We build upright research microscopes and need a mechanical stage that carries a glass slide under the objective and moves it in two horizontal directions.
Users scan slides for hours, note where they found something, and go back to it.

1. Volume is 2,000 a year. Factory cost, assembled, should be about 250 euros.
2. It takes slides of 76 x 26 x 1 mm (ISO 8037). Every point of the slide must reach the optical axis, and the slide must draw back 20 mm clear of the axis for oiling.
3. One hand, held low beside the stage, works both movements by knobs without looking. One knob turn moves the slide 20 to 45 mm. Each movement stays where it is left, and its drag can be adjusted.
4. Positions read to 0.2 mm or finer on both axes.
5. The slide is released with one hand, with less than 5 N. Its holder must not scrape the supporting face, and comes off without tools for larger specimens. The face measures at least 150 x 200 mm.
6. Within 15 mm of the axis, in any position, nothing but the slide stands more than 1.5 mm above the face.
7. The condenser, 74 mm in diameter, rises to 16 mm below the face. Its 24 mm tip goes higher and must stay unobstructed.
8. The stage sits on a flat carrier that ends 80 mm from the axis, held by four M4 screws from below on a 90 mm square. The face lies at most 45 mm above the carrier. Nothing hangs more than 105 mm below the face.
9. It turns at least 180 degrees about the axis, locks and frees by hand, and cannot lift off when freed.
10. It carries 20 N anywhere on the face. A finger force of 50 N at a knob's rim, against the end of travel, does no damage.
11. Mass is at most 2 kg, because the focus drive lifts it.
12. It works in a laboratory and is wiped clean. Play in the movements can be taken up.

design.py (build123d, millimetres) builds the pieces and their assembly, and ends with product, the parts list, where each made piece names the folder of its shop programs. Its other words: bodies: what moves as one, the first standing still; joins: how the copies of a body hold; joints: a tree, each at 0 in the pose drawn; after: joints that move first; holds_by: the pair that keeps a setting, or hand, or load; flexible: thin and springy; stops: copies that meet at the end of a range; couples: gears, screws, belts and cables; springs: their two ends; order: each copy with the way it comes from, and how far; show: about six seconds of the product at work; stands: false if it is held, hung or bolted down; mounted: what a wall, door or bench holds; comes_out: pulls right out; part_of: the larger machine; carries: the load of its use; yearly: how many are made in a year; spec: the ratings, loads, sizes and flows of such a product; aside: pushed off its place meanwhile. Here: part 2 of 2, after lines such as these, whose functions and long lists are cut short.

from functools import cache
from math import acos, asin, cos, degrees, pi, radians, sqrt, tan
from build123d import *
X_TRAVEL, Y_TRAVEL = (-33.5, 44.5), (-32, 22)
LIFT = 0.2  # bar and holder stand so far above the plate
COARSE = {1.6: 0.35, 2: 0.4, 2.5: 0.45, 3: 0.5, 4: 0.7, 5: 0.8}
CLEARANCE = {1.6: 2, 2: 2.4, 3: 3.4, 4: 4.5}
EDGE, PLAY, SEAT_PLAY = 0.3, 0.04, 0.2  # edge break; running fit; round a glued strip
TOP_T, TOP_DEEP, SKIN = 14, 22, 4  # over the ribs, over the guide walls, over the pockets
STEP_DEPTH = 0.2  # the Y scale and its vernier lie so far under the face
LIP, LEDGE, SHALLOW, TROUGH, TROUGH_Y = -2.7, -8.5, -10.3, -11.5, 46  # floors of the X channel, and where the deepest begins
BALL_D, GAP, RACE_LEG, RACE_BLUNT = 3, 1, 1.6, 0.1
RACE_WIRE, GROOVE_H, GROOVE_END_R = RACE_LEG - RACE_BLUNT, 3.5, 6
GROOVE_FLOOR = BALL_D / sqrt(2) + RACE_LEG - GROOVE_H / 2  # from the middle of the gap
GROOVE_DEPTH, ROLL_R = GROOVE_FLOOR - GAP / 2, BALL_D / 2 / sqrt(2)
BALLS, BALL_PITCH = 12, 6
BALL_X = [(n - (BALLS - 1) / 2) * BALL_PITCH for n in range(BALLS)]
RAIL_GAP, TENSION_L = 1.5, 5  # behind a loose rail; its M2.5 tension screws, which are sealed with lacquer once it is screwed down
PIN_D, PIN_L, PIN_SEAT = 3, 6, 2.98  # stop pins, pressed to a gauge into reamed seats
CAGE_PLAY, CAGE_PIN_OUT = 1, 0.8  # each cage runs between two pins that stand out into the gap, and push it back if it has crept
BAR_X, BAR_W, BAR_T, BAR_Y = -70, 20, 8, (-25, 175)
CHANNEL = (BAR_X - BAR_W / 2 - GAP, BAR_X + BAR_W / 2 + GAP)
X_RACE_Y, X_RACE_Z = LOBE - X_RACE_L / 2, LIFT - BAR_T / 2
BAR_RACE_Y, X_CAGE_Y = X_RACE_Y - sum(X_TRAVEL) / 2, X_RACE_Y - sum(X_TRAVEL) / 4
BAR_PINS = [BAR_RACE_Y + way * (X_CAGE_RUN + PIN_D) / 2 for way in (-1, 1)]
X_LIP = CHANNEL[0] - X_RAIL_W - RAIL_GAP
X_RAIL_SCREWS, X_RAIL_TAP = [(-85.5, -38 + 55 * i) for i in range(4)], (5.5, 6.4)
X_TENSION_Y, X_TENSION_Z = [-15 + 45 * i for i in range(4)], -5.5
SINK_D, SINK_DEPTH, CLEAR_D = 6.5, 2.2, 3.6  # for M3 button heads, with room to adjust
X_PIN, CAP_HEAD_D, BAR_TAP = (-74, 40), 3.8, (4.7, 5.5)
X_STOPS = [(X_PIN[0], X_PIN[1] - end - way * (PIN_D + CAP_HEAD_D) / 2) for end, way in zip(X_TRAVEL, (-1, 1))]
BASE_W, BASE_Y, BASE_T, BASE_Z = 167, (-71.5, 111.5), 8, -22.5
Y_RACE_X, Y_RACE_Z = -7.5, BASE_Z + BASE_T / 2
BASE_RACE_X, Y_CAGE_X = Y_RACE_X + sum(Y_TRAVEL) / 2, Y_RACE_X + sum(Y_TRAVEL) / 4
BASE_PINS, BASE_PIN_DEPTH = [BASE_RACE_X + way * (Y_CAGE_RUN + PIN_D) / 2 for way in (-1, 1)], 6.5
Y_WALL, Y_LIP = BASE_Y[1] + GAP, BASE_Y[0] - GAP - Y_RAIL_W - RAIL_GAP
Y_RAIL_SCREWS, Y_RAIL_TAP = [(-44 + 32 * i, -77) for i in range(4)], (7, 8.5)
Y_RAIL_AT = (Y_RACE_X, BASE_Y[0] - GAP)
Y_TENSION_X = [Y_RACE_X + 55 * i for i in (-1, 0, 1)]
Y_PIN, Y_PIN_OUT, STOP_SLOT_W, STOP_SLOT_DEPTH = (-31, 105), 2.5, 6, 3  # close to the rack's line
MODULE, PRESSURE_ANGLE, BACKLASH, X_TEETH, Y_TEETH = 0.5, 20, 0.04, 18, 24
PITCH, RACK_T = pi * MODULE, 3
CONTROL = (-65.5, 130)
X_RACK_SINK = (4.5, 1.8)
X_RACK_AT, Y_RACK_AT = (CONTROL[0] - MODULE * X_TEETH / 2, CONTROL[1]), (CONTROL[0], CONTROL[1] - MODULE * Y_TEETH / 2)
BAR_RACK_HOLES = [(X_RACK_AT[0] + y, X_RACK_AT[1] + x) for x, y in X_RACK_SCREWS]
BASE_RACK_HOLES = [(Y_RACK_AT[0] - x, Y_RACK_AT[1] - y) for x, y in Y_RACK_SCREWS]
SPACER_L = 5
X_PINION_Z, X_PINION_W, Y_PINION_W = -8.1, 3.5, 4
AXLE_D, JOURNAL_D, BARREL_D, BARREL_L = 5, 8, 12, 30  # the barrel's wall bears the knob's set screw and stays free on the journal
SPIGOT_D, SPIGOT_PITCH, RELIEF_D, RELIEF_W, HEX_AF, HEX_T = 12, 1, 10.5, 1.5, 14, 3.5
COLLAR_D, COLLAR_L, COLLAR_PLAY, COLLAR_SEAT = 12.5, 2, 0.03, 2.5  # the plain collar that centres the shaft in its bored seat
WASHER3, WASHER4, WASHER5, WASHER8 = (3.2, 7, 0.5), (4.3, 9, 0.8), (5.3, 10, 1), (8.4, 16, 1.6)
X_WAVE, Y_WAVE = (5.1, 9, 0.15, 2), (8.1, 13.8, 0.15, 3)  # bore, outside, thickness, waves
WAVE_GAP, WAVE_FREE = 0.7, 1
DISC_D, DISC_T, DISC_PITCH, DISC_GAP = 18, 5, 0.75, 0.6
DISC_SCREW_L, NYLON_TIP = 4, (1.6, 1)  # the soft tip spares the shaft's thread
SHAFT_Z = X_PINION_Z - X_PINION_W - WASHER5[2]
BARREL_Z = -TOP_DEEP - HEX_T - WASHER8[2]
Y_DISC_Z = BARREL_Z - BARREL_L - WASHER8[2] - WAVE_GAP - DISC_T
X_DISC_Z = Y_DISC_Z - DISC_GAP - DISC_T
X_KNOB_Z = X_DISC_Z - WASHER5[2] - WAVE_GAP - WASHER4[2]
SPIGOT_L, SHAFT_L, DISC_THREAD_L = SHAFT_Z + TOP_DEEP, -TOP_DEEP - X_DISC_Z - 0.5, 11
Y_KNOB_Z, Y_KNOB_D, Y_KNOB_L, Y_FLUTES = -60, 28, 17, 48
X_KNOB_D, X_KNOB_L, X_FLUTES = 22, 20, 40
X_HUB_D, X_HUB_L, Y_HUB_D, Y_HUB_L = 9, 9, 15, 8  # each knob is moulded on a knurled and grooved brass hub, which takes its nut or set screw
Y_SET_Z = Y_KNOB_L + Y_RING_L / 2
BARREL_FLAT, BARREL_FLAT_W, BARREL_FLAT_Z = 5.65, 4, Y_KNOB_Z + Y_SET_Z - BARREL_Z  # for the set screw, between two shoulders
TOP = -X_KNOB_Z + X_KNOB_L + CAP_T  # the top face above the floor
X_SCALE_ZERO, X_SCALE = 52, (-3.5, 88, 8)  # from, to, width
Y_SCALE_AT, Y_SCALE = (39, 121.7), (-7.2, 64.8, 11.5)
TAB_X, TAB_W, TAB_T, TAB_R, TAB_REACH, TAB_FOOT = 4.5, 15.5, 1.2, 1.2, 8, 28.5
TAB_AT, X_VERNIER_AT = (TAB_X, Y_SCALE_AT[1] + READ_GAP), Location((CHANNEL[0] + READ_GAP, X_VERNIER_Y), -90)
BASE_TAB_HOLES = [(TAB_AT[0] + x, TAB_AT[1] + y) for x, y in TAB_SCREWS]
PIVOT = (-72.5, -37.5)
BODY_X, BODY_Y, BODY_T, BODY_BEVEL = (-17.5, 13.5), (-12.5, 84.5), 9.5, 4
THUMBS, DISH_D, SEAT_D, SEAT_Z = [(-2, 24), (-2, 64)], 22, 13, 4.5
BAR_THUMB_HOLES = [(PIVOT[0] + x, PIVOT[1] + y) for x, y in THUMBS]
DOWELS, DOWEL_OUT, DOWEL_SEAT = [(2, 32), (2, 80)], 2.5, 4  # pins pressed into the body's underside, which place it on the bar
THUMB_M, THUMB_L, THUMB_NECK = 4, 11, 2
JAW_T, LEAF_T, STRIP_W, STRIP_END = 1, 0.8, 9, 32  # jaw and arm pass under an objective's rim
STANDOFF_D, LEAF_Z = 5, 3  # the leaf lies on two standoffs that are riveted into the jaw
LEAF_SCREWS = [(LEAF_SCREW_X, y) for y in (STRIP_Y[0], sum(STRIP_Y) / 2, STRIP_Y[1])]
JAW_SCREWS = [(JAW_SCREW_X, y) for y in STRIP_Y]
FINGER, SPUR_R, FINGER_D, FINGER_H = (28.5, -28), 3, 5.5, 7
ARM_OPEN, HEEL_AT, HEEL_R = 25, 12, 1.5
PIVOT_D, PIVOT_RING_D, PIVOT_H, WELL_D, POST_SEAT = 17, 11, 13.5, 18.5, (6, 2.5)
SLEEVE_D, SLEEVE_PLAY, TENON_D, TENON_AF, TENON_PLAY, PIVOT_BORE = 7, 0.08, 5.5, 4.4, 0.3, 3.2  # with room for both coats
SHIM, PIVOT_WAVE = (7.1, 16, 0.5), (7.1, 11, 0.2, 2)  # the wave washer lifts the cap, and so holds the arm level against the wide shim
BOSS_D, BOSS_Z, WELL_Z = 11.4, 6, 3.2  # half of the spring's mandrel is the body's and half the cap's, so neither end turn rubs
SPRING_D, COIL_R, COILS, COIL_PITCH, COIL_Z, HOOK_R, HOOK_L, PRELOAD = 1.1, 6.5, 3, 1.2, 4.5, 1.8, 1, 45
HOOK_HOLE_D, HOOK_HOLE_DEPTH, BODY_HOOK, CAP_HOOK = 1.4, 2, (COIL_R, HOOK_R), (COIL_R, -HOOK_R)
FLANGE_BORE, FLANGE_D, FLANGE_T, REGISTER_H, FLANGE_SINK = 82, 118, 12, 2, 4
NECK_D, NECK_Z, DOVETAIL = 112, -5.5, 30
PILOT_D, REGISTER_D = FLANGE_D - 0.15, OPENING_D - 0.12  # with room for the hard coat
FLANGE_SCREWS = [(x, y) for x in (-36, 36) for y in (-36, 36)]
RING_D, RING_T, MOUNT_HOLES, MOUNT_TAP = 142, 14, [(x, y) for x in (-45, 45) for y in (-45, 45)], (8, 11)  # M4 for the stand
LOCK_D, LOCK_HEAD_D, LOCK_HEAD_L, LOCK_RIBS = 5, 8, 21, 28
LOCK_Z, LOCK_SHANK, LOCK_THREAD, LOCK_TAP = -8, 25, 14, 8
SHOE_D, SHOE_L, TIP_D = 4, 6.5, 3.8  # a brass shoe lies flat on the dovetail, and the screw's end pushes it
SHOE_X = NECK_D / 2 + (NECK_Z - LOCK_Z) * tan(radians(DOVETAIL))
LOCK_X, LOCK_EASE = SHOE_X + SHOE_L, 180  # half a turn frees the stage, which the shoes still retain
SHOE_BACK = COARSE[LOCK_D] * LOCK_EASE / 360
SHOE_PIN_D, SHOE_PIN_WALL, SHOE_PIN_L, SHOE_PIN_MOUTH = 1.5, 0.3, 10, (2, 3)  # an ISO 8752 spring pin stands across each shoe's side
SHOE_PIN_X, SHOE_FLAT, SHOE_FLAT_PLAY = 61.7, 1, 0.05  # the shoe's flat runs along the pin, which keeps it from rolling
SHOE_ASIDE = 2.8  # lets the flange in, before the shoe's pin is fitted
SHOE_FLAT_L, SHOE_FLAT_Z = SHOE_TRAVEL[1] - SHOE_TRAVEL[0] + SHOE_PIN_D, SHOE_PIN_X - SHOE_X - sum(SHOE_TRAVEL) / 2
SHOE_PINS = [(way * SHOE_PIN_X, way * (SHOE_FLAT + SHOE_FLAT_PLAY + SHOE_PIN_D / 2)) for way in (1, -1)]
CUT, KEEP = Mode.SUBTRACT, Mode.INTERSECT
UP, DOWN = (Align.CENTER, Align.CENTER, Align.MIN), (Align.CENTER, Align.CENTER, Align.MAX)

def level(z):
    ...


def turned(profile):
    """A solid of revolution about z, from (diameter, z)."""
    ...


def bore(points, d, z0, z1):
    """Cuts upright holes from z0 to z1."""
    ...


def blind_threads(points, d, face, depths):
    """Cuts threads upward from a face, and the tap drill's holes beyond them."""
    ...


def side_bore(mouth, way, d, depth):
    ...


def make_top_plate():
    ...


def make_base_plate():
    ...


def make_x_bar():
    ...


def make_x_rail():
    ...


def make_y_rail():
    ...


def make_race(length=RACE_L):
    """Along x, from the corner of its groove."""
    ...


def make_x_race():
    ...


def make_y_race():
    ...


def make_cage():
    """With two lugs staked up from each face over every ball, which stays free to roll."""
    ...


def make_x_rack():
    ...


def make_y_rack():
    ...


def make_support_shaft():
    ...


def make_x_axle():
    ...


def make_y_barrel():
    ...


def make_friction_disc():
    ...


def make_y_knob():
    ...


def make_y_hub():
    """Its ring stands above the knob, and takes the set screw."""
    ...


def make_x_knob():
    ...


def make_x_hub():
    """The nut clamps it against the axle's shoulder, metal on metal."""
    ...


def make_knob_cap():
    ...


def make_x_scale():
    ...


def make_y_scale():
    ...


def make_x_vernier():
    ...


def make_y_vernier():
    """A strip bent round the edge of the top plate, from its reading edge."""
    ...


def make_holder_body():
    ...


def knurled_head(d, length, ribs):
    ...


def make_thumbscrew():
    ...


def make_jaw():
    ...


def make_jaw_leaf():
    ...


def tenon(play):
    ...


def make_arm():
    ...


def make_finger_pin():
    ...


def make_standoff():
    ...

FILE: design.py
PIVOT_SLEEVE = [(TENON_D, 0.2), (TENON_D, JAW_T), (SLEEVE_D - 0.5, JAW_T), (SLEEVE_D - SLEEVE_PLAY, JAW_T + 0.3),
                (SLEEVE_D - SLEEVE_PLAY, BOSS_Z + WAVE_GAP), (BOSS_D, BOSS_Z + WAVE_GAP), (BOSS_D, BODY_T), (PIVOT_D, BODY_T)]

PIVOT_CROWN = [(PIVOT_RING_D, PIVOT_H), (PIVOT_RING_D, PIVOT_H - 0.7), (PIVOT_D, PIVOT_H - 1.4)]


def make_pivot_cap():
    with BuildPart() as cap:
        add(turned([(0, 0.2), *PIVOT_SLEEVE, *PIVOT_CROWN[::-1], (0, PIVOT_H)]))
        with BuildSketch():
            Circle(SLEEVE_D)
            add(tenon(0), mode=CUT)
        extrude(amount=JAW_T, mode=CUT)
        with Locations((0, 0, PIVOT_H)):
            CounterBoreHole(PIVOT_BORE / 2, POST_SEAT[0] / 2, POST_SEAT[1])
        bore([CAP_HOOK], HOOK_HOLE_D, BODY_T, BODY_T + HOOK_HOLE_DEPTH)
    return cap.part


def make_arm_spring():
    """A left-hand coil of whole turns, so that the forces on its two upright legs cancel; fitting winds it up by its preload, and opening the arm tighter still."""
    with BuildPart() as spring:
        with BuildLine() as path:
            coil = Helix(COIL_PITCH, COILS * COIL_PITCH, COIL_R, center=(0, 0, COIL_Z), lefthand=True)
            for end, way in ((0, -1), (1, 1)):
                hook = TangentArc(coil @ end, coil @ end + (0, -way * HOOK_R, way * HOOK_R), tangent=(coil % end) * way)
                Line(hook @ 1, hook @ 1 + (hook % 1) * HOOK_L)
        wire = path.wire()
        with BuildSketch(Plane(wire @ 0, z_dir=wire % 0)):
            Circle(SPRING_D / 2)
        sweep(path=wire)
    return spring.part


FLANGE_PROFILE = [(REGISTER_D - 1, REGISTER_H), (REGISTER_D, REGISTER_H - 0.5), (REGISTER_D, 0), (PILOT_D - 2 * EDGE, 0), (PILOT_D, -EDGE),
                  (PILOT_D, -2), (NECK_D, NECK_Z + 0.5), (NECK_D, NECK_Z),
                  (PILOT_D, NECK_Z - (PILOT_D - NECK_D) / 2 / tan(radians(DOVETAIL))), (PILOT_D, -FLANGE_T)]


def make_flange():
    with BuildPart() as flange:
        add(turned([(FLANGE_BORE, REGISTER_H), *FLANGE_PROFILE, (FLANGE_BORE, -FLANGE_T)]))
        bore(FLANGE_SCREWS, CLEARANCE[3], -FLANGE_T, 0)
        bore(FLANGE_SCREWS, SINK_D, -FLANGE_T, FLANGE_SINK - FLANGE_T)
    return flange.part


def make_mount_ring():
    with BuildPart() as ring:
        add(turned([(FLANGE_D, -0.5), (FLANGE_D + 1, 0), (RING_D - 1, 0), (RING_D, -0.5), (RING_D, -RING_T), (FLANGE_D, -RING_T)]))
        blind_threads(MOUNT_HOLES, 4, -RING_T, MOUNT_TAP)
        bore(SHOE_PINS, SHOE_PIN_D, -RING_T, 0)
        bore(SHOE_PINS, SHOE_PIN_MOUTH[0], -SHOE_PIN_MOUTH[1], 0)
        for way in (-1, 1):
            for d, depth in ((LOCK_D, LOCK_TAP), (LOCK_D - COARSE[LOCK_D], RING_D / 2)):
                side_bore((way * RING_D / 2, 0, LOCK_Z), (-way, 0, 0), d, depth)
    return ring.part


def make_lock_shoe():
    with BuildPart() as shoe:
        Cylinder(SHOE_D / 2, 2 * SHOE_L)
        split(bisect_by=Plane.XY.rotated((0, -DOVETAIL, 0)))
        with Locations((0, SHOE_FLAT + SHOE_D / 2, SHOE_FLAT_Z)):
            Box(SHOE_D, SHOE_D, SHOE_FLAT_L, mode=CUT)
    return shoe.part


LOCK_PROFILE = [(TIP_D, 0), (LOCK_D, 0.6), (LOCK_D, LOCK_SHANK)]


def make_lock_screw():
    with BuildPart() as screw:
        add(turned([(0, 0), *LOCK_PROFILE, (0, LOCK_SHANK)]))
        with Locations((0, 0, LOCK_SHANK)):
            add(knurled_head(LOCK_HEAD_D, LOCK_HEAD_L, LOCK_RIBS))
    return screw.part


def make_screw(d, length, head, recess):
    """A bought screw: its head as (diameter, z), and its recess as (plan, depth)."""
    top = head[-1][1]
    with BuildPart() as screw:
        add(turned([(0, -length), (0.76 * d, -length), (d, 0.12 * d - length), *[(d, 0)] * (top > 0), *head, (0, top)]))
        with BuildSketch(level(top)):
            add(recess[0])
        extrude(amount=-recess[1], mode=CUT)
    return screw.part


def hexagon(across_flats):
    return RegularPolygon(across_flats / 2, 6, major_radius=False)


def make_pan_screw(d, length):
    cross = Rectangle(d, d / 4) + Rectangle(d / 4, d)
    return make_screw(d, length, [(2 * d, 0), (2 * d, 0.36 * d), (1.7 * d, 0.64 * d), (1.2 * d, 0.8 * d)], (cross, d / 2))


def make_button_screw(length):
    return make_screw(3, length, [(5.7, 0), (5.7, 0.25), (5.2, 0.66), (4, 1.25), (2.6, 1.65)], (hexagon(2), 1.1))

def make_set_screw(length):
    return make_screw(2.5, length, [(2.5, 0)], (hexagon(1.3), 1.2))

def make_disc_screw():
    body = make_set_screw(DISC_SCREW_L)
    with BuildPart() as screw:
        add(body)
        with Locations((0, 0, -DISC_SCREW_L)):
            Cylinder(NYLON_TIP[0] / 2, NYLON_TIP[1], align=DOWN)
    return screw.part


def make_washer(inner, outer, thickness):
    return turned([(inner, 0), (outer, 0), (outer, thickness), (inner, thickness)])


def make_wave_washer(inner, outer, thickness, waves):
    """At its free height, about its middle plane; its stack squeezes it to the wave gap."""
    rise, angles = (WAVE_FREE - thickness) / 2, range(0, 360, 15)
    with BuildPart() as washer:
        with BuildLine() as rims:
            for d in (inner, outer):
                Spline([Vector(d / 2, 0, rise * cos(radians(waves * a)) - thickness / 2).rotate(Axis.Z, a) for a in angles], periodic=True)
        add(Solid.extrude(Face.make_surface_from_curves(*rims.edges()), (0, 0, thickness)))
    return washer.part


def make_nut():
    with BuildPart() as nut:
        with BuildSketch():
            hexagon(5.5)
        extrude(amount=2.4)
        Cone(2.7, 2.4, 4, align=UP)
        Hole(1.5)
    return nut.part


if __name__ == "__main__":
    stage = Pos(0, 0, TOP)
    under, bar, holder, control = stage * Pos(0, 0, BASE_Z), stage * Pos(0, 0, LIFT), stage * Pos(*PIVOT, LIFT), stage * Pos(*CONTROL)
    flip, to_x, to_y = Rot(180, 0, 0), Rot(0, 90, 0), Rot(-90, 0, 0)
    # Ball rows lie along their own x, with y toward the bar or base: right and left of the bar, before and behind the base
    x_rows = [stage * Pos(BAR_X + side * (BAR_W + GAP) / 2, 0, X_RACE_Z) * Rot(0, 0, 90) * Rot(a, 0, 0) for side, a in ((1, 0), (-1, 180))]
    y_rows = [stage * Pos(0, y, Y_RACE_Z) * Rot(a, 0, 0) for y, a in ((BASE_Y[1] + GAP / 2, 180), (BASE_Y[0] - GAP / 2, 0))]
    cages = [row * Pos(X_CAGE_Y, 0) for row in x_rows] + [row * Pos(Y_CAGE_X, 0) for row in y_rows]
    inner = [Pos(0, GROOVE_FLOOR, z * GROOVE_H / 2) * Rot(a, 0, 0) for z, a in ((1, 0), (-1, -90))]
    outer = [flip * corner for corner in inner]
    cage_pins = [row * Pos(x, GAP / 2 - CAGE_PIN_OUT) * to_y for rows, pins in ((x_rows, BAR_PINS), (y_rows, BASE_PINS)) for row in rows for x in pins]
    locks = [under * Rot(0, 0, a) * Pos(0, 0, LOCK_Z) * to_x for a in (0, 180)]
    x_knob_z = X_KNOB_Z - X_KNOB_L

    race, x_race, y_race, cage, ball = make_race(), make_x_race(), make_y_race(), make_cage(), Sphere(BALL_D / 2)
    disc, disc_screw, thumbscrew, lock_screw, shoe = make_friction_disc(), make_disc_screw(), make_thumbscrew(), make_lock_screw(), make_lock_shoe()
    short_screw, long_screw, nut = make_button_screw(8), make_button_screw(14), make_nut()
    cap_screw = make_screw(2, 4, [(CAP_HEAD_D, 0), (CAP_HEAD_D, 1.8), (3.5, 2)], (hexagon(1.5), 1.1))
    set_screw = make_set_screw(TENSION_L)
    post = make_screw(3, 16, [(5.5, 0), (5.5, 1.8), (5.1, 2)], (Rectangle(6, 0.8), 0.85))
    jaw_screw, leaf_screw, standoff = make_pan_screw(1.6, 3), make_pan_screw(1.6, 5), make_standoff()
    pin = turned([(0, 0), (PIN_D - 0.6, 0), (PIN_D, 0.3), (PIN_D, PIN_L - 0.3), (PIN_D - 0.6, PIN_L), (0, PIN_L)])
    shoe_pin = make_washer(SHOE_PIN_D - 2 * SHOE_PIN_WALL, SHOE_PIN_D, SHOE_PIN_L)
    washer3, washer5, washer8, spacer = [make_washer(*size) for size in (WASHER3, WASHER5, WASHER8, (*WASHER3[:2], SPACER_L))]

    assembly = Compound(children=[
        stage * make_top_plate(),  # Top plate-1
        under * make_base_plate(),  # Base plate-1
        bar * make_x_bar(),  # X bar-1
        stage * make_x_rail(),  # X rail-1
        stage * Pos(*Y_RAIL_AT, -TOP_T) * make_y_rail(),  # Y rail-1
        *[row * Pos(BAR_RACE_Y, 0) * at * race for row in x_rows for at in inner],  # Race
        *[row * Pos(BASE_RACE_X, 0) * at * race for row in y_rows for at in inner],  # Race
        *[row * Pos(X_RACE_Y, 0) * at * x_race for row in x_rows for at in outer],  # X race
        *[row * Pos(Y_RACE_X, 0) * at * y_race for row in y_rows for at in outer],  # Y race
        *[at * to_y * cage for at in cages],  # Cage
        *[at * Pos(x, 0) * ball for at in cages for x in BALL_X],  # Ball
        stage * Pos(*X_PIN, -TOP_T) * pin,  # Stop pin-1
        under * Pos(*Y_PIN, BASE_T + Y_PIN_OUT - PIN_L) * pin,  # Stop pin-2
        *[at * pin for at in cage_pins],  # Stop pin
        *[holder * Pos(x, y, -DOWEL_OUT) * pin for x, y in DOWELS],  # Stop pin
        *[bar * Pos(x, y, -BAR_T) * flip * cap_screw for x, y in X_STOPS],  # Small screw
        *[bar * Pos(x, y, X_RACK_SINK[1] - RACK_T - BAR_T) * flip * cap_screw for x, y in BAR_RACK_HOLES],  # Small screw
        *[under * Pos(x, y, -TAB_T) * flip * cap_screw for x, y in BASE_TAB_HOLES],  # Small screw
        *[stage * Pos(x, y, SINK_DEPTH - TOP_T) * flip * short_screw for x, y in X_RAIL_SCREWS],  # Short screw
        *[stage * Pos(x, y, -TOP_DEEP) * flip * long_screw for x, y in Y_RAIL_SCREWS],  # Long screw
        *[under * Pos(x, y, FLANGE_SINK - FLANGE_T) * flip * long_screw for x, y in FLANGE_SCREWS],  # Long screw
        *[under * Pos(x, y, -SPACER_L - RACK_T) * flip * long_screw for x, y in BASE_RACK_HOLES],  # Long screw
        *[stage * Pos(X_LIP + RAIL_GAP - TENSION_L, y, X_TENSION_Z) * Rot(0, -90, 0) * set_screw for y in X_TENSION_Y],  # Set screw
        *[stage * Pos(x, Y_LIP + RAIL_GAP - TENSION_L, Y_RACE_Z) * Rot(90, 0, 0) * set_screw for x in Y_TENSION_X],  # Set screw
        control * Pos(BARREL_FLAT + TENSION_L, 0, Y_KNOB_Z + Y_SET_Z) * to_x * set_screw,  # Set screw
        *[control * Pos((JOURNAL_D - PLAY) / 2 + NYLON_TIP[1] + DISC_SCREW_L, 0, z + DISC_T / 2) * to_x * disc_screw for z in (Y_DISC_Z, X_DISC_Z)],  # Disc screw
        bar * Location((*X_RACK_AT, -BAR_T), 90) * flip * make_x_rack(),  # X rack-1
        under * Location((*Y_RACK_AT, -SPACER_L - RACK_T), 180) * make_y_rack(),  # Y rack-1
        *[under * Pos(x, y, -SPACER_L) * spacer for x, y in BASE_RACK_HOLES],  # Spacer
        control * Pos(0, 0, -TOP_DEEP) * make_support_shaft(),  # Support shaft-1
        control * Pos(0, 0, X_PINION_Z) * make_x_axle(),  # X axle-1
        control * Pos(0, 0, BARREL_Z) * make_y_barrel(),  # Y barrel-1
        *[control * Pos(0, 0, z) * disc for z in (Y_DISC_Z, X_DISC_Z)],  # Friction disc
        *[control * Pos(0, 0, z) * washer8 for z in (BARREL_Z, Y_DISC_Z + DISC_T + WAVE_GAP)],  # Y thrust washer
        *[control * Pos(0, 0, z) * washer5 for z in (SHAFT_Z, X_DISC_Z - WASHER5[2])],  # X thrust washer
        control * Pos(0, 0, Y_DISC_Z + DISC_T + WAVE_GAP / 2) * make_wave_washer(*Y_WAVE),  # Y wave washer-1
        control * Pos(0, 0, X_DISC_Z - WASHER5[2] - WAVE_GAP / 2) * make_wave_washer(*X_WAVE),  # X wave washer-1
        control * Pos(0, 0, X_KNOB_Z) * make_washer(*WASHER4),  # Knob washer-1
        control * Pos(0, 0, Y_KNOB_Z) * make_y_knob(),  # Y knob-1
        control * Pos(0, 0, Y_KNOB_Z) * make_y_hub(),  # Y hub-1
        control * Pos(0, 0, x_knob_z) * make_x_knob(),  # X knob-1
        control * Pos(0, 0, x_knob_z) * make_x_hub(),  # X hub-1
        control * Pos(0, 0, x_knob_z) * flip * make_knob_cap(),  # Knob cap-1
        *[at * flip * washer3 for at in (control * Pos(0, 0, X_KNOB_Z - X_HUB_L), holder)],  # Washer
        *[at * flip * Pos(0, 0, WASHER3[2]) * nut for at in (control * Pos(0, 0, X_KNOB_Z - X_HUB_L), holder)],  # Nut
        stage * Location((CHANNEL[0], X_SCALE_ZERO), 90) * make_x_scale(),  # X scale-1
        stage * Location((*Y_SCALE_AT, -STEP_DEPTH), 180) * make_y_scale(),  # Y scale-1
        bar * X_VERNIER_AT * make_x_vernier(),  # X vernier-1
        stage * Pos(*TAB_AT, -STEP_DEPTH) * make_y_vernier(),  # Y vernier-1
        holder * make_holder_body(),  # Holder body-1
        *[holder * Location((x, y, SEAT_Z), a) * thumbscrew for (x, y), a in zip(THUMBS, (30, -20))],  # Thumbscrew
        holder * make_jaw(),  # Jaw-1
        *[holder * Pos(x, y, JAW_T) * standoff for x, y in JAW_SCREWS],  # Standoff
        holder * Pos(0, 0, LEAF_Z) * make_jaw_leaf(),  # Jaw leaf-1
        *[holder * Pos(x, y, LEAF_Z + LEAF_T) * jaw_screw for x, y in JAW_SCREWS],  # Jaw screw
        *[holder * Pos(x, y, LEAF_Z) * flip * leaf_screw for x, y in LEAF_SCREWS],  # Leaf screw
        holder * make_arm(),  # Arm-1
        holder * Pos(*FINGER, JAW_T) * make_finger_pin(),  # Finger pin-1
        holder * make_pivot_cap(),  # Pivot cap-1
        holder * Location((0, 0, PIVOT_H - POST_SEAT[1]), -50) * post,  # Pivot screw-1
        holder * Pos(0, 0, JAW_T) * make_washer(*SHIM),  # Pivot shim-1
        holder * Pos(0, 0, BOSS_Z + WAVE_GAP / 2) * make_wave_washer(*PIVOT_WAVE),  # Pivot wave washer-1
        holder * make_arm_spring(),  # Arm spring-1
        under * make_flange(),  # Flange-1
        under * make_mount_ring(),  # Mount ring-1
        *[at * Pos(0, 0, SHOE_X) * shoe for at in locks],  # Lock shoe
        *[under * Pos(x, y, LOCK_Z - SHOE_PIN_L / 2) * shoe_pin for x, y in SHOE_PINS],  # Shoe pin
        *[at * Pos(0, 0, LOCK_X) * lock_screw for at in locks],  # Lock screw
    ])


def copies(name, *numbers):
    return [f"{name}-{n}" for n in numbers]


def made(name, material, finish, **more):
    return {name: {"folder": name.lower().replace(" ", "_"), "material": material, "finish": finish, **more}}


def thread(male, d, pitch, start, end):
    return {"male": male, "d": d, "pitch": pitch, "from": start, "to": end}


def put(names, *path):
    """A step of assembly; the path leads from the piece's place outward."""
    return {"put": [names] if isinstance(names, str) else names, "path": list(path)}


def group(name, first, *steps):
    return {"group": name, "steps": [{"put": [first]}, *steps]}


def row_balls(row):
    return copies("Ball", *range((row - 1) * BALLS + 1, row * BALLS + 1))


def ball_row(row, across):
    """The balls are laid into the cage's holes and staked in."""
    return group(f"row {row}", f"Cage-{row}", put(row_balls(row), across))


def rolling(axis, ball, moving, fixed):
    """The moving race turns the balls, which roll along the fixed one and take their cages half as far."""
    return [{"follows": f"{axis} ball", "drive": f"{axis} travel", "ratio": -degrees(0.5 / ROLL_R), "between": [ball, moving], "friction": True, "planet": True},
            {"follows": f"{axis} cages", "drive": f"{axis} ball", "ratio": -radians(ROLL_R), "between": [fixed, ball], "friction": True, "planet": True}]


ABOVE, BELOW, TO_LEFT, TO_RIGHT, TO_BACK, TO_FRONT = [0, 0, 30], [0, 0, -30], [-3, 0, 0], [3, 0, 0], [0, -3, 0], [0, 3, 0]
OFF_SHAFT, ASIDE = [0, 0, -80], 1.25
X_RATIO, Y_RATIO = -PITCH * X_TEETH / 360, -PITCH * Y_TEETH / 360
ALU, BRASS, STAINLESS, SHEET = "aluminium 6061-T6", "brass C360", "stainless steel 304", "aluminium 5052-H32"
SPRING, SHAFTING, STEEL, BLACK = "stainless spring steel 301", "alloy steel 42CrMo4", "free-cutting steel 11SMnPb30", "#26262a paint"
RACE_STEEL = "spring steel"
RACES = {"X bar-1": copies("Race", 1, 2, 3, 4), "Base plate-1": copies("Race", 5, 6, 7, 8), "X rail-1": copies("X race", 3, 4),
         "Y rail-1": copies("Y race", 3, 4), "Top plate-1": copies("X race", 1, 2) + copies("Y race", 1, 2)}
PINS = {"Top plate-1": ["Stop pin-1"], "X bar-1": copies("Stop pin", 3, 4, 5, 6), "Base plate-1": copies("Stop pin", 2, 7, 8, 9, 10),
        "Mount ring-1": copies("Shoe pin", 1, 2), "Holder body-1": copies("Stop pin", 11, 12)}

product = {
    "name": "Microscope XY mechanical stage",
    "yearly": 2000,
    "part_of": "microscope", "stands": False, "mounted": ["Mount ring-1"],
    "pieces": {
        **made("Top plate", "aluminium A380", BLACK, threads=[thread(False, SPIGOT_D, SPIGOT_PITCH, [*CONTROL, COLLAR_SEAT - TOP_DEEP], [*CONTROL, TROUGH])]),
        **made("Base plate", "aluminium A380", BLACK),
        **made("X bar", ALU, "black anodised", threads=[thread(False, THUMB_M, COARSE[THUMB_M], [*at, 0], [*at, -BAR_T]) for at in BAR_THUMB_HOLES]),
        **made("X rail", ALU, "black anodised"),
        **made("Y rail", ALU, "black anodised"),
        **made("Race", RACE_STEEL, "steel"),
        **made("X race", RACE_STEEL, "steel"),
        **made("Y race", RACE_STEEL, "steel"),
        **made("Cage", "brass C260", "brass", set=True),
        **made("X rack", SHAFTING, "blackened steel"),
        **made("Y rack", SHAFTING, "nickel"),
        **made("Support shaft", BRASS, "brass", threads=[thread(True, SPIGOT_D, SPIGOT_PITCH, [0, 0, SPIGOT_L], [0, 0, COLLAR_L + RELIEF_W]),
                                                         thread(True, JOURNAL_D, DISC_PITCH, [0, 0, -SHAFT_L], [0, 0, DISC_THREAD_L - SHAFT_L])]),
        **made("X axle", SHAFTING, "blackened steel"),
        **made("Y barrel", SHAFTING, "blackened steel"),
        **made("Friction disc", BRASS, "brass", threads=[thread(False, JOURNAL_D, DISC_PITCH, [0, 0, 0], [0, 0, DISC_T])]),
        **made("Y hub", BRASS, "brass"),
        **made("X hub", BRASS, "brass"),
        **made("Y knob", "ABS", "black plastic"),
        **made("X knob", "ABS", "black plastic"),
        **made("Knob cap", "TPE", "black plastic"),
        **made("X scale", SHEET, "dark grey anodised"),
        **made("Y scale", SHEET, "dark grey anodised"),
        **made("X vernier", SHEET, "dark grey anodised"),
        **made("Y vernier", STAINLESS, "#5c5b64 paint"),
        **made("Holder body", ALU, "black anodised"),
        **made("Thumbscrew", STEEL, "nickel", threads=[thread(True, THUMB_M, COARSE[THUMB_M], [0, 0, -THUMB_L], [0, 0, -THUMB_NECK])]),
        **made("Jaw", SPRING, "stainless steel"),
        **made("Standoff", STAINLESS, "stainless steel", set=True),
        **made("Jaw leaf", SPRING, "stainless steel"),
        **made("Arm", SPRING, "stainless steel"),
        **made("Finger pin", STAINLESS, "stainless steel", set=True),
        **made("Pivot cap", BRASS, "nickel"),
        **made("Arm spring", SPRING, "stainless steel"),
        **made("Flange", ALU, "black anodised"),

        **made("Mount ring", ALU, "black anodised",
               threads=[thread(False, LOCK_D, COARSE[LOCK_D], [s * RING_D / 2, 0, LOCK_Z], [s * (RING_D / 2 - LOCK_TAP), 0, LOCK_Z]) for s in (-1, 1)]),
        **made("Lock shoe", BRASS, "brass"),

        **made("Lock screw", STEEL, "nickel", threads=[thread(True, LOCK_D, COARSE[LOCK_D], [0, 0, 0], [0, 0, LOCK_THREAD])]),
        "Ball": {"bought": "BALL 3"},
        "Stop pin": {"bought": "ISO2338 3x6"},
        "Shoe pin": {"bought": "slotted spring pin ISO 8752 1.5x10", "material": SPRING, "finish": "stainless steel"},
        "Small screw": {"bought": "ISO4762 M2x4"},
        "Short screw": {"bought": "ISO7380 M3x8"},
        "Long screw": {"bought": "ISO7380 M3x14"},
        "Set screw": {"bought": "ISO4026 M2.5x5"},
        "Disc screw": {"bought": "socket set screw M2.5x4 with nylon tip", "material": STAINLESS, "finish": "stainless steel",
                       "threads": [thread(True, 2.5, COARSE[2.5], [0, 0, 0], [0, 0, -DISC_SCREW_L])]},
        "Jaw screw": {"bought": "ISO7045 M1.6x3", "finish": "stainless steel"},
        "Leaf screw": {"bought": "ISO7045 M1.6x5", "finish": "stainless steel"},
        "Pivot screw": {"bought": "slotted cheese head screw ISO 1207 M3x16", "material": STAINLESS, "finish": "stainless steel",
                        "threads": [thread(True, 3, 0.5, [0, 0, 0], [0, 0, -16])]},
        "Nut": {"bought": "ISO10511 M3"},
        "Washer": {"bought": "ISO7089 M3"},
        "Knob washer": {"bought": "ISO7089 M4"},
        "X thrust washer": {"bought": "NYLON M5"},
        "Y thrust washer": {"bought": "NYLON M8"},
        "X wave washer": {"bought": "wave spring washer 5.1 x 9 x 0.15, 2 waves, 1 high", "material": SPRING, "finish": "stainless steel", "flexible": True},
        "Y wave washer": {"bought": "wave spring washer 8.1 x 13.8 x 0.15, 3 waves, 1 high", "material": SPRING, "finish": "stainless steel", "flexible": True},
        "Pivot wave washer": {"bought": "wave spring washer 7.1 x 11 x 0.2, 2 waves, 1 high", "material": SPRING, "finish": "stainless steel", "flexible": True},
        "Pivot shim": {"bought": "PTFE shim washer 7.1 x 16 x 0.5", "material": "PTFE", "finish": "white plastic"},
        "Spacer": {"bought": "round spacer 3.2 x 7 x 5", "material": BRASS, "finish": "nickel"},
    },
    "bodies": {
        "mount": ["Mount ring-1", *PINS["Mount ring-1"]],
        "lock 1": ["Lock screw-1"], "shoe 1": ["Lock shoe-1"],
        "lock 2": ["Lock screw-2"], "shoe 2": ["Lock shoe-2"],
        "base": ["Base plate-1", "Flange-1", "Y rack-1", "Y vernier-1", *copies("Spacer", 1, 2), *RACES["Base plate-1"], *PINS["Base plate-1"],
                 *copies("Long screw", *range(5, 11)), *copies("Small screw", 6, 7)],
        "plate": ["Top plate-1", "X rail-1", "Y rail-1", "Stop pin-1", "X scale-1", "Y scale-1", "Support shaft-1", "Y wave washer-1",
                  "Y thrust washer-1", *copies("X thrust washer", 1, 2), *copies("Friction disc", 1, 2), *copies("Disc screw", 1, 2),
                  *copies("X race", 1, 2, 3, 4), *copies("Y race", 1, 2, 3, 4),
                  *copies("Short screw", 1, 2, 3, 4), *copies("Long screw", 1, 2, 3, 4), *copies("Set screw", *range(1, 8))],
        "bar": ["X bar-1", "X rack-1", "X vernier-1", "Holder body-1", "Jaw-1", "Jaw leaf-1", "Pivot shim-1", "Pivot wave washer-1", "Arm spring-1",
                *RACES["X bar-1"], *PINS["X bar-1"], *PINS["Holder body-1"], *copies("Small screw", 1, 2, 3, 4, 5), *copies("Thumbscrew", 1, 2),
                *copies("Standoff", 1, 2), *copies("Jaw screw", 1, 2), *copies("Leaf screw", 1, 2, 3)],
        "x ball": ["Ball-1"], "y ball": ["Ball-25"],
        "x cages": ["Cage-1", "Cage-2", *row_balls(1)[1:], *row_balls(2)],
        "y cages": ["Cage-3", "Cage-4", *row_balls(3)[1:], *row_balls(4)],
        "arm": ["Arm-1", "Finger pin-1", "Pivot cap-1", "Pivot screw-1", "Washer-2", "Nut-2"],
        "x knob": ["X axle-1", "X hub-1", "X knob-1", "Knob cap-1", "Knob washer-1", "X wave washer-1", "Washer-1", "Nut-1"],
        "y knob": ["Y barrel-1", "Y hub-1", "Y knob-1", "Y thrust washer-2", "Set screw-8"],
    },
    "joins": [*[[pin, seat, "press"] for seat, pins in PINS.items() for pin in pins], *[[race, seat, "glue"] for seat, races in RACES.items() for race in races],
              *[[standoff, "Jaw-1", "stake"] for standoff in copies("Standoff", 1, 2)], ["Finger pin-1", "Arm-1", "stake"],
              ["Y knob-1", "Y hub-1", "overmould"], ["X knob-1", "X hub-1", "overmould"],
              ["Knob cap-1", "X knob-1", "press"], ["X scale-1", "X rail-1", "glue"], ["Y scale-1", "Top plate-1", "glue"], ["X vernier-1", "X bar-1", "glue"]],
    "joints": [
        *[{"name": f"lock {n}", "type": "screw", "on": "mount", "moves": f"lock {n}", "at": [s * LOCK_X, 0, TOP + BASE_Z + LOCK_Z],
           "axis": [s, 0, 0], "pitch": COARSE[LOCK_D], "range": [0, 4500], "comes_out": True} for n, s in ((1, 1), (2, -1))],
        *[{"name": f"shoe {n}", "type": "slide", "on": "mount", "moves": f"shoe {n}", "at": [s * SHOE_X, 0, TOP + BASE_Z + LOCK_Z],
           "axis": [s, 0, 0], "range": [0, SHOE_BACK], "after": {f"lock {n}": LOCK_EASE}} for n, s in ((1, 1), (2, -1))],
        {"name": "rotation", "type": "hinge", "on": "mount", "moves": "base", "at": [0, 0, TOP + BASE_Z], "axis": [0, 0, 1],
         "after": {"lock 1": LOCK_EASE, "lock 2": LOCK_EASE}, "holds_by": ["Lock shoe-1", "Flange-1"]},
        {"name": "y travel", "type": "slide", "on": "base", "moves": "plate", "at": [0, 0, TOP + Y_RACE_Z], "axis": [1, 0, 0], "range": Y_TRAVEL},
        {"name": "x travel", "type": "slide", "on": "plate", "moves": "bar", "at": [BAR_X, X_CAGE_Y, TOP + X_RACE_Z], "axis": [0, 1, 0], "range": X_TRAVEL},
        {"name": "y cages", "type": "slide", "on": "base", "moves": "y cages", "at": [0, 0, TOP + Y_RACE_Z], "axis": [1, 0, 0],
         "range": [end / 2 for end in Y_TRAVEL]},
        {"name": "x cages", "type": "slide", "on": "plate", "moves": "x cages", "at": [BAR_X, X_CAGE_Y, TOP + X_RACE_Z], "axis": [0, 1, 0],
         "range": [end / 2 for end in X_TRAVEL]},
        {"name": "x ball", "type": "hinge", "on": "x cages", "moves": "x ball", "at": [CHANNEL[1] - GAP / 2, X_CAGE_Y + BALL_X[0], TOP + X_RACE_Z], "axis": [0, 0, 1]},
        {"name": "y ball", "type": "hinge", "on": "y cages", "moves": "y ball", "at": [Y_CAGE_X + BALL_X[0], Y_WALL - GAP / 2, TOP + Y_RACE_Z], "axis": [0, 0, 1]},
        {"name": "y knob", "type": "hinge", "on": "plate", "moves": "y knob", "at": [*CONTROL, TOP + BARREL_Z], "axis": [0, 0, 1],
         "range": [end / Y_RATIO for end in Y_TRAVEL[::-1]], "holds_by": ["Y wave washer-1", "Y thrust washer-2"]},
        {"name": "x knob", "type": "hinge", "on": "plate", "moves": "x knob", "at": [*CONTROL, TOP + SHAFT_Z], "axis": [0, 0, 1],
         "range": [end / X_RATIO for end in X_TRAVEL[::-1]], "holds_by": ["X wave washer-1", "X thrust washer-2"]},
        {"name": "arm", "type": "hinge", "on": "bar", "moves": "arm", "at": [*PIVOT, TOP + WELL_Z], "axis": [0, 0, -1], "range": [0, ARM_OPEN]},
    ],
    "stops": [*[{"joint": "x travel", "at": end, "between": [f"Small screw-{n}", "Stop pin-1"]} for n, end in enumerate(X_TRAVEL, 1)],
              *[{"joint": "y travel", "at": end, "between": ["Top plate-1", "Stop pin-2"]} for end in Y_TRAVEL],
              *[{"joint": f"shoe {n}", "at": end, "between": [f"Lock shoe-{n}", other]}
                for n in (1, 2) for end, other in ((0, "Flange-1"), (SHOE_BACK, f"Lock screw-{n}"))],
              {"joint": "arm", "at": 0, "between": ["Arm-1", "Jaw-1"]}, {"joint": "arm", "at": ARM_OPEN, "between": ["Arm-1", "Holder body-1"]}],
    "couples": [{"follows": "x travel", "drive": "x knob", "ratio": X_RATIO, "between": ["X rack-1", "X axle-1"]},
                {"follows": "y travel", "drive": "y knob", "ratio": Y_RATIO, "between": ["Y rack-1", "Y barrel-1"]},
                *rolling("x", "Ball-1", "Race-2", "X race-1"), *rolling("y", "Ball-25", "Y race-1", "Race-6")],
    "springs": [{"copy": "Arm spring-1", "from": ["bar", [PIVOT[0] + COIL_R, PIVOT[1] + HOOK_R, TOP + LIFT + COIL_Z - HOOK_R - HOOK_L]],
                 "to": ["arm", [PIVOT[0] + COIL_R, PIVOT[1] - HOOK_R, TOP + LIFT + COIL_Z + COILS * COIL_PITCH + HOOK_R + HOOK_L]]}],
    "order": [
        {"put": ["Top plate-1"]}, put("Stop pin-1", ABOVE),
        put(copies("X race", 1, 2), TO_LEFT, ABOVE), ball_row(1, TO_LEFT), put("@row 1", TO_LEFT, ABOVE),
        group("bar", "X bar-1", put(copies("Stop pin", 3, 4), [10, 0, 0]), put(copies("Stop pin", 5, 6), [-10, 0, 0]),
              put("X rack-1", BELOW), put(copies("Small screw", 1, 2, 3, 4, 5), BELOW),
              put(copies("Race", 1, 2), TO_RIGHT), put(copies("Race", 3, 4), TO_LEFT)),
        put("@bar", [-ASIDE, 0, 0], ABOVE), ball_row(2, TO_LEFT), put("@row 2", TO_LEFT, ABOVE),
        group("x rail", "X rail-1", put(copies("X race", 3, 4), TO_RIGHT)), put("@x rail", [-ASIDE, 0, 0], ABOVE),
        put(copies("Set screw", 1, 2, 3, 4), [-10, 0, 0]), put(copies("Short screw", 1, 2, 3, 4), BELOW),
        put(copies("Y race", 1, 2), TO_BACK, BELOW), ball_row(3, TO_BACK), put("@row 3", TO_BACK, BELOW),
        group("base", "Base plate-1", put("Stop pin-2", ABOVE), put(copies("Stop pin", 7, 8), [0, 10, 0]), put(copies("Stop pin", 9, 10), [0, -10, 0]),
              put(copies("Race", 5, 6), TO_FRONT), put(copies("Race", 7, 8), TO_BACK)),
        put("@base", [0, -ASIDE, 0], BELOW), ball_row(4, TO_BACK), put("@row 4", TO_BACK, BELOW),
        group("y rail", "Y rail-1", put(copies("Y race", 3, 4), TO_FRONT)), put("@y rail", [0, -ASIDE, 0], BELOW),
        put(copies("Set screw", 5, 6, 7), [0, -10, 0]), put(copies("Long screw", 1, 2, 3, 4), BELOW),
        group("shaft", "Support shaft-1", put("X thrust washer-1", ABOVE), put("X axle-1", [0, 0, 80])), put("@shaft", BELOW),
        put("Y thrust washer-1", OFF_SHAFT), put("Y barrel-1", OFF_SHAFT),
        put(copies("Spacer", 1, 2), BELOW), put("Y rack-1", TO_BACK, [0, -3, 0], OFF_SHAFT), put(copies("Long screw", 9, 10), BELOW),
        group("y knob", "Y hub-1", put("Y knob-1", BELOW)), group("x knob", "X hub-1", put("X knob-1", BELOW)),
        *[put(name, OFF_SHAFT) for name in ("@y knob", "Y thrust washer-2", "Y wave washer-1", "Friction disc-1", "Friction disc-2")],
        put(["Set screw-8", *copies("Disc screw", 1, 2)], [10, 0, 0]),
        *[put(name, BELOW) for name in ("X thrust washer-2", "X wave washer-1", "Knob washer-1", "@x knob", "Washer-1", "Nut-1", "Knob cap-1")],
        put(["X scale-1", "Y scale-1"], ABOVE), put("X vernier-1", ABOVE),
        put("Y vernier-1", [0, 40, 0]), put(copies("Small screw", 6, 7), BELOW),
        group("holder", "Holder body-1", put(PINS["Holder body-1"], BELOW), put("Jaw leaf-1", BELOW), put(copies("Leaf screw", 1, 2, 3), BELOW),
              group("jaw", "Jaw-1", put(copies("Standoff", 1, 2), ABOVE)), put("@jaw", BELOW), put(copies("Jaw screw", 1, 2), ABOVE),
              put("Pivot wave washer-1", ABOVE), put("Arm spring-1", ABOVE), put("Pivot cap-1", ABOVE), put("Pivot shim-1", BELOW),
              group("arm", "Arm-1", put("Finger pin-1", ABOVE)), put("@arm", BELOW),
              put("Pivot screw-1", ABOVE), put("Washer-2", BELOW), put("Nut-2", BELOW)),
        put("@holder", ABOVE), put(copies("Thumbscrew", 1, 2), ABOVE),
        group("mount", "Mount ring-1", put("Lock shoe-1", [-30, 0, 0]), put("Lock shoe-2", [30, 0, 0]),
              {**put("Flange-1", ABOVE), "aside": {f"Lock shoe-{n}": [way * SHOE_ASIDE, 0, 0] for n, way in ((1, 1), (2, -1))}},
              put(PINS["Mount ring-1"], ABOVE),
              put("Lock screw-1", [60, 0, 0]), put("Lock screw-2", [-60, 0, 0])),
        put("@mount", OFF_SHAFT), put(copies("Long screw", 5, 6, 7, 8), BELOW),
    ],
    "show": [{"move": {"arm": ARM_OPEN}, "seconds": 0.7}, {"move": {"arm": 0}, "seconds": 0.5},
             {"move": {"x knob": -520}, "seconds": 1.2}, {"move": {"y knob": 290}, "seconds": 1},
             {"move": {"x knob": 400}, "seconds": 1.4}, {"move": {"y knob": -200}, "seconds": 1},
             {"move": {"x knob": 0, "y knob": 0}, "seconds": 0.8}],
    "carries": [{"on": ["Top plate-1"], "newtons": 20}],
    "spec": {"size": [220, 262, 108], "grams": 1810, "mates": [["Mount ring-1", "M4"]],
             "work": [{"drive": "x knob", "by": "finger", "out": "x travel", "travel": 78, "newtons": 3},
                      {"drive": "y knob", "by": "finger", "out": "y travel", "travel": 54, "newtons": 3}],
             "loads": [{"joint": "x knob", "newton_metres": 0.7}, {"joint": "y knob", "newton_metres": 0.9}]},  # fingers at full force against a stop
}
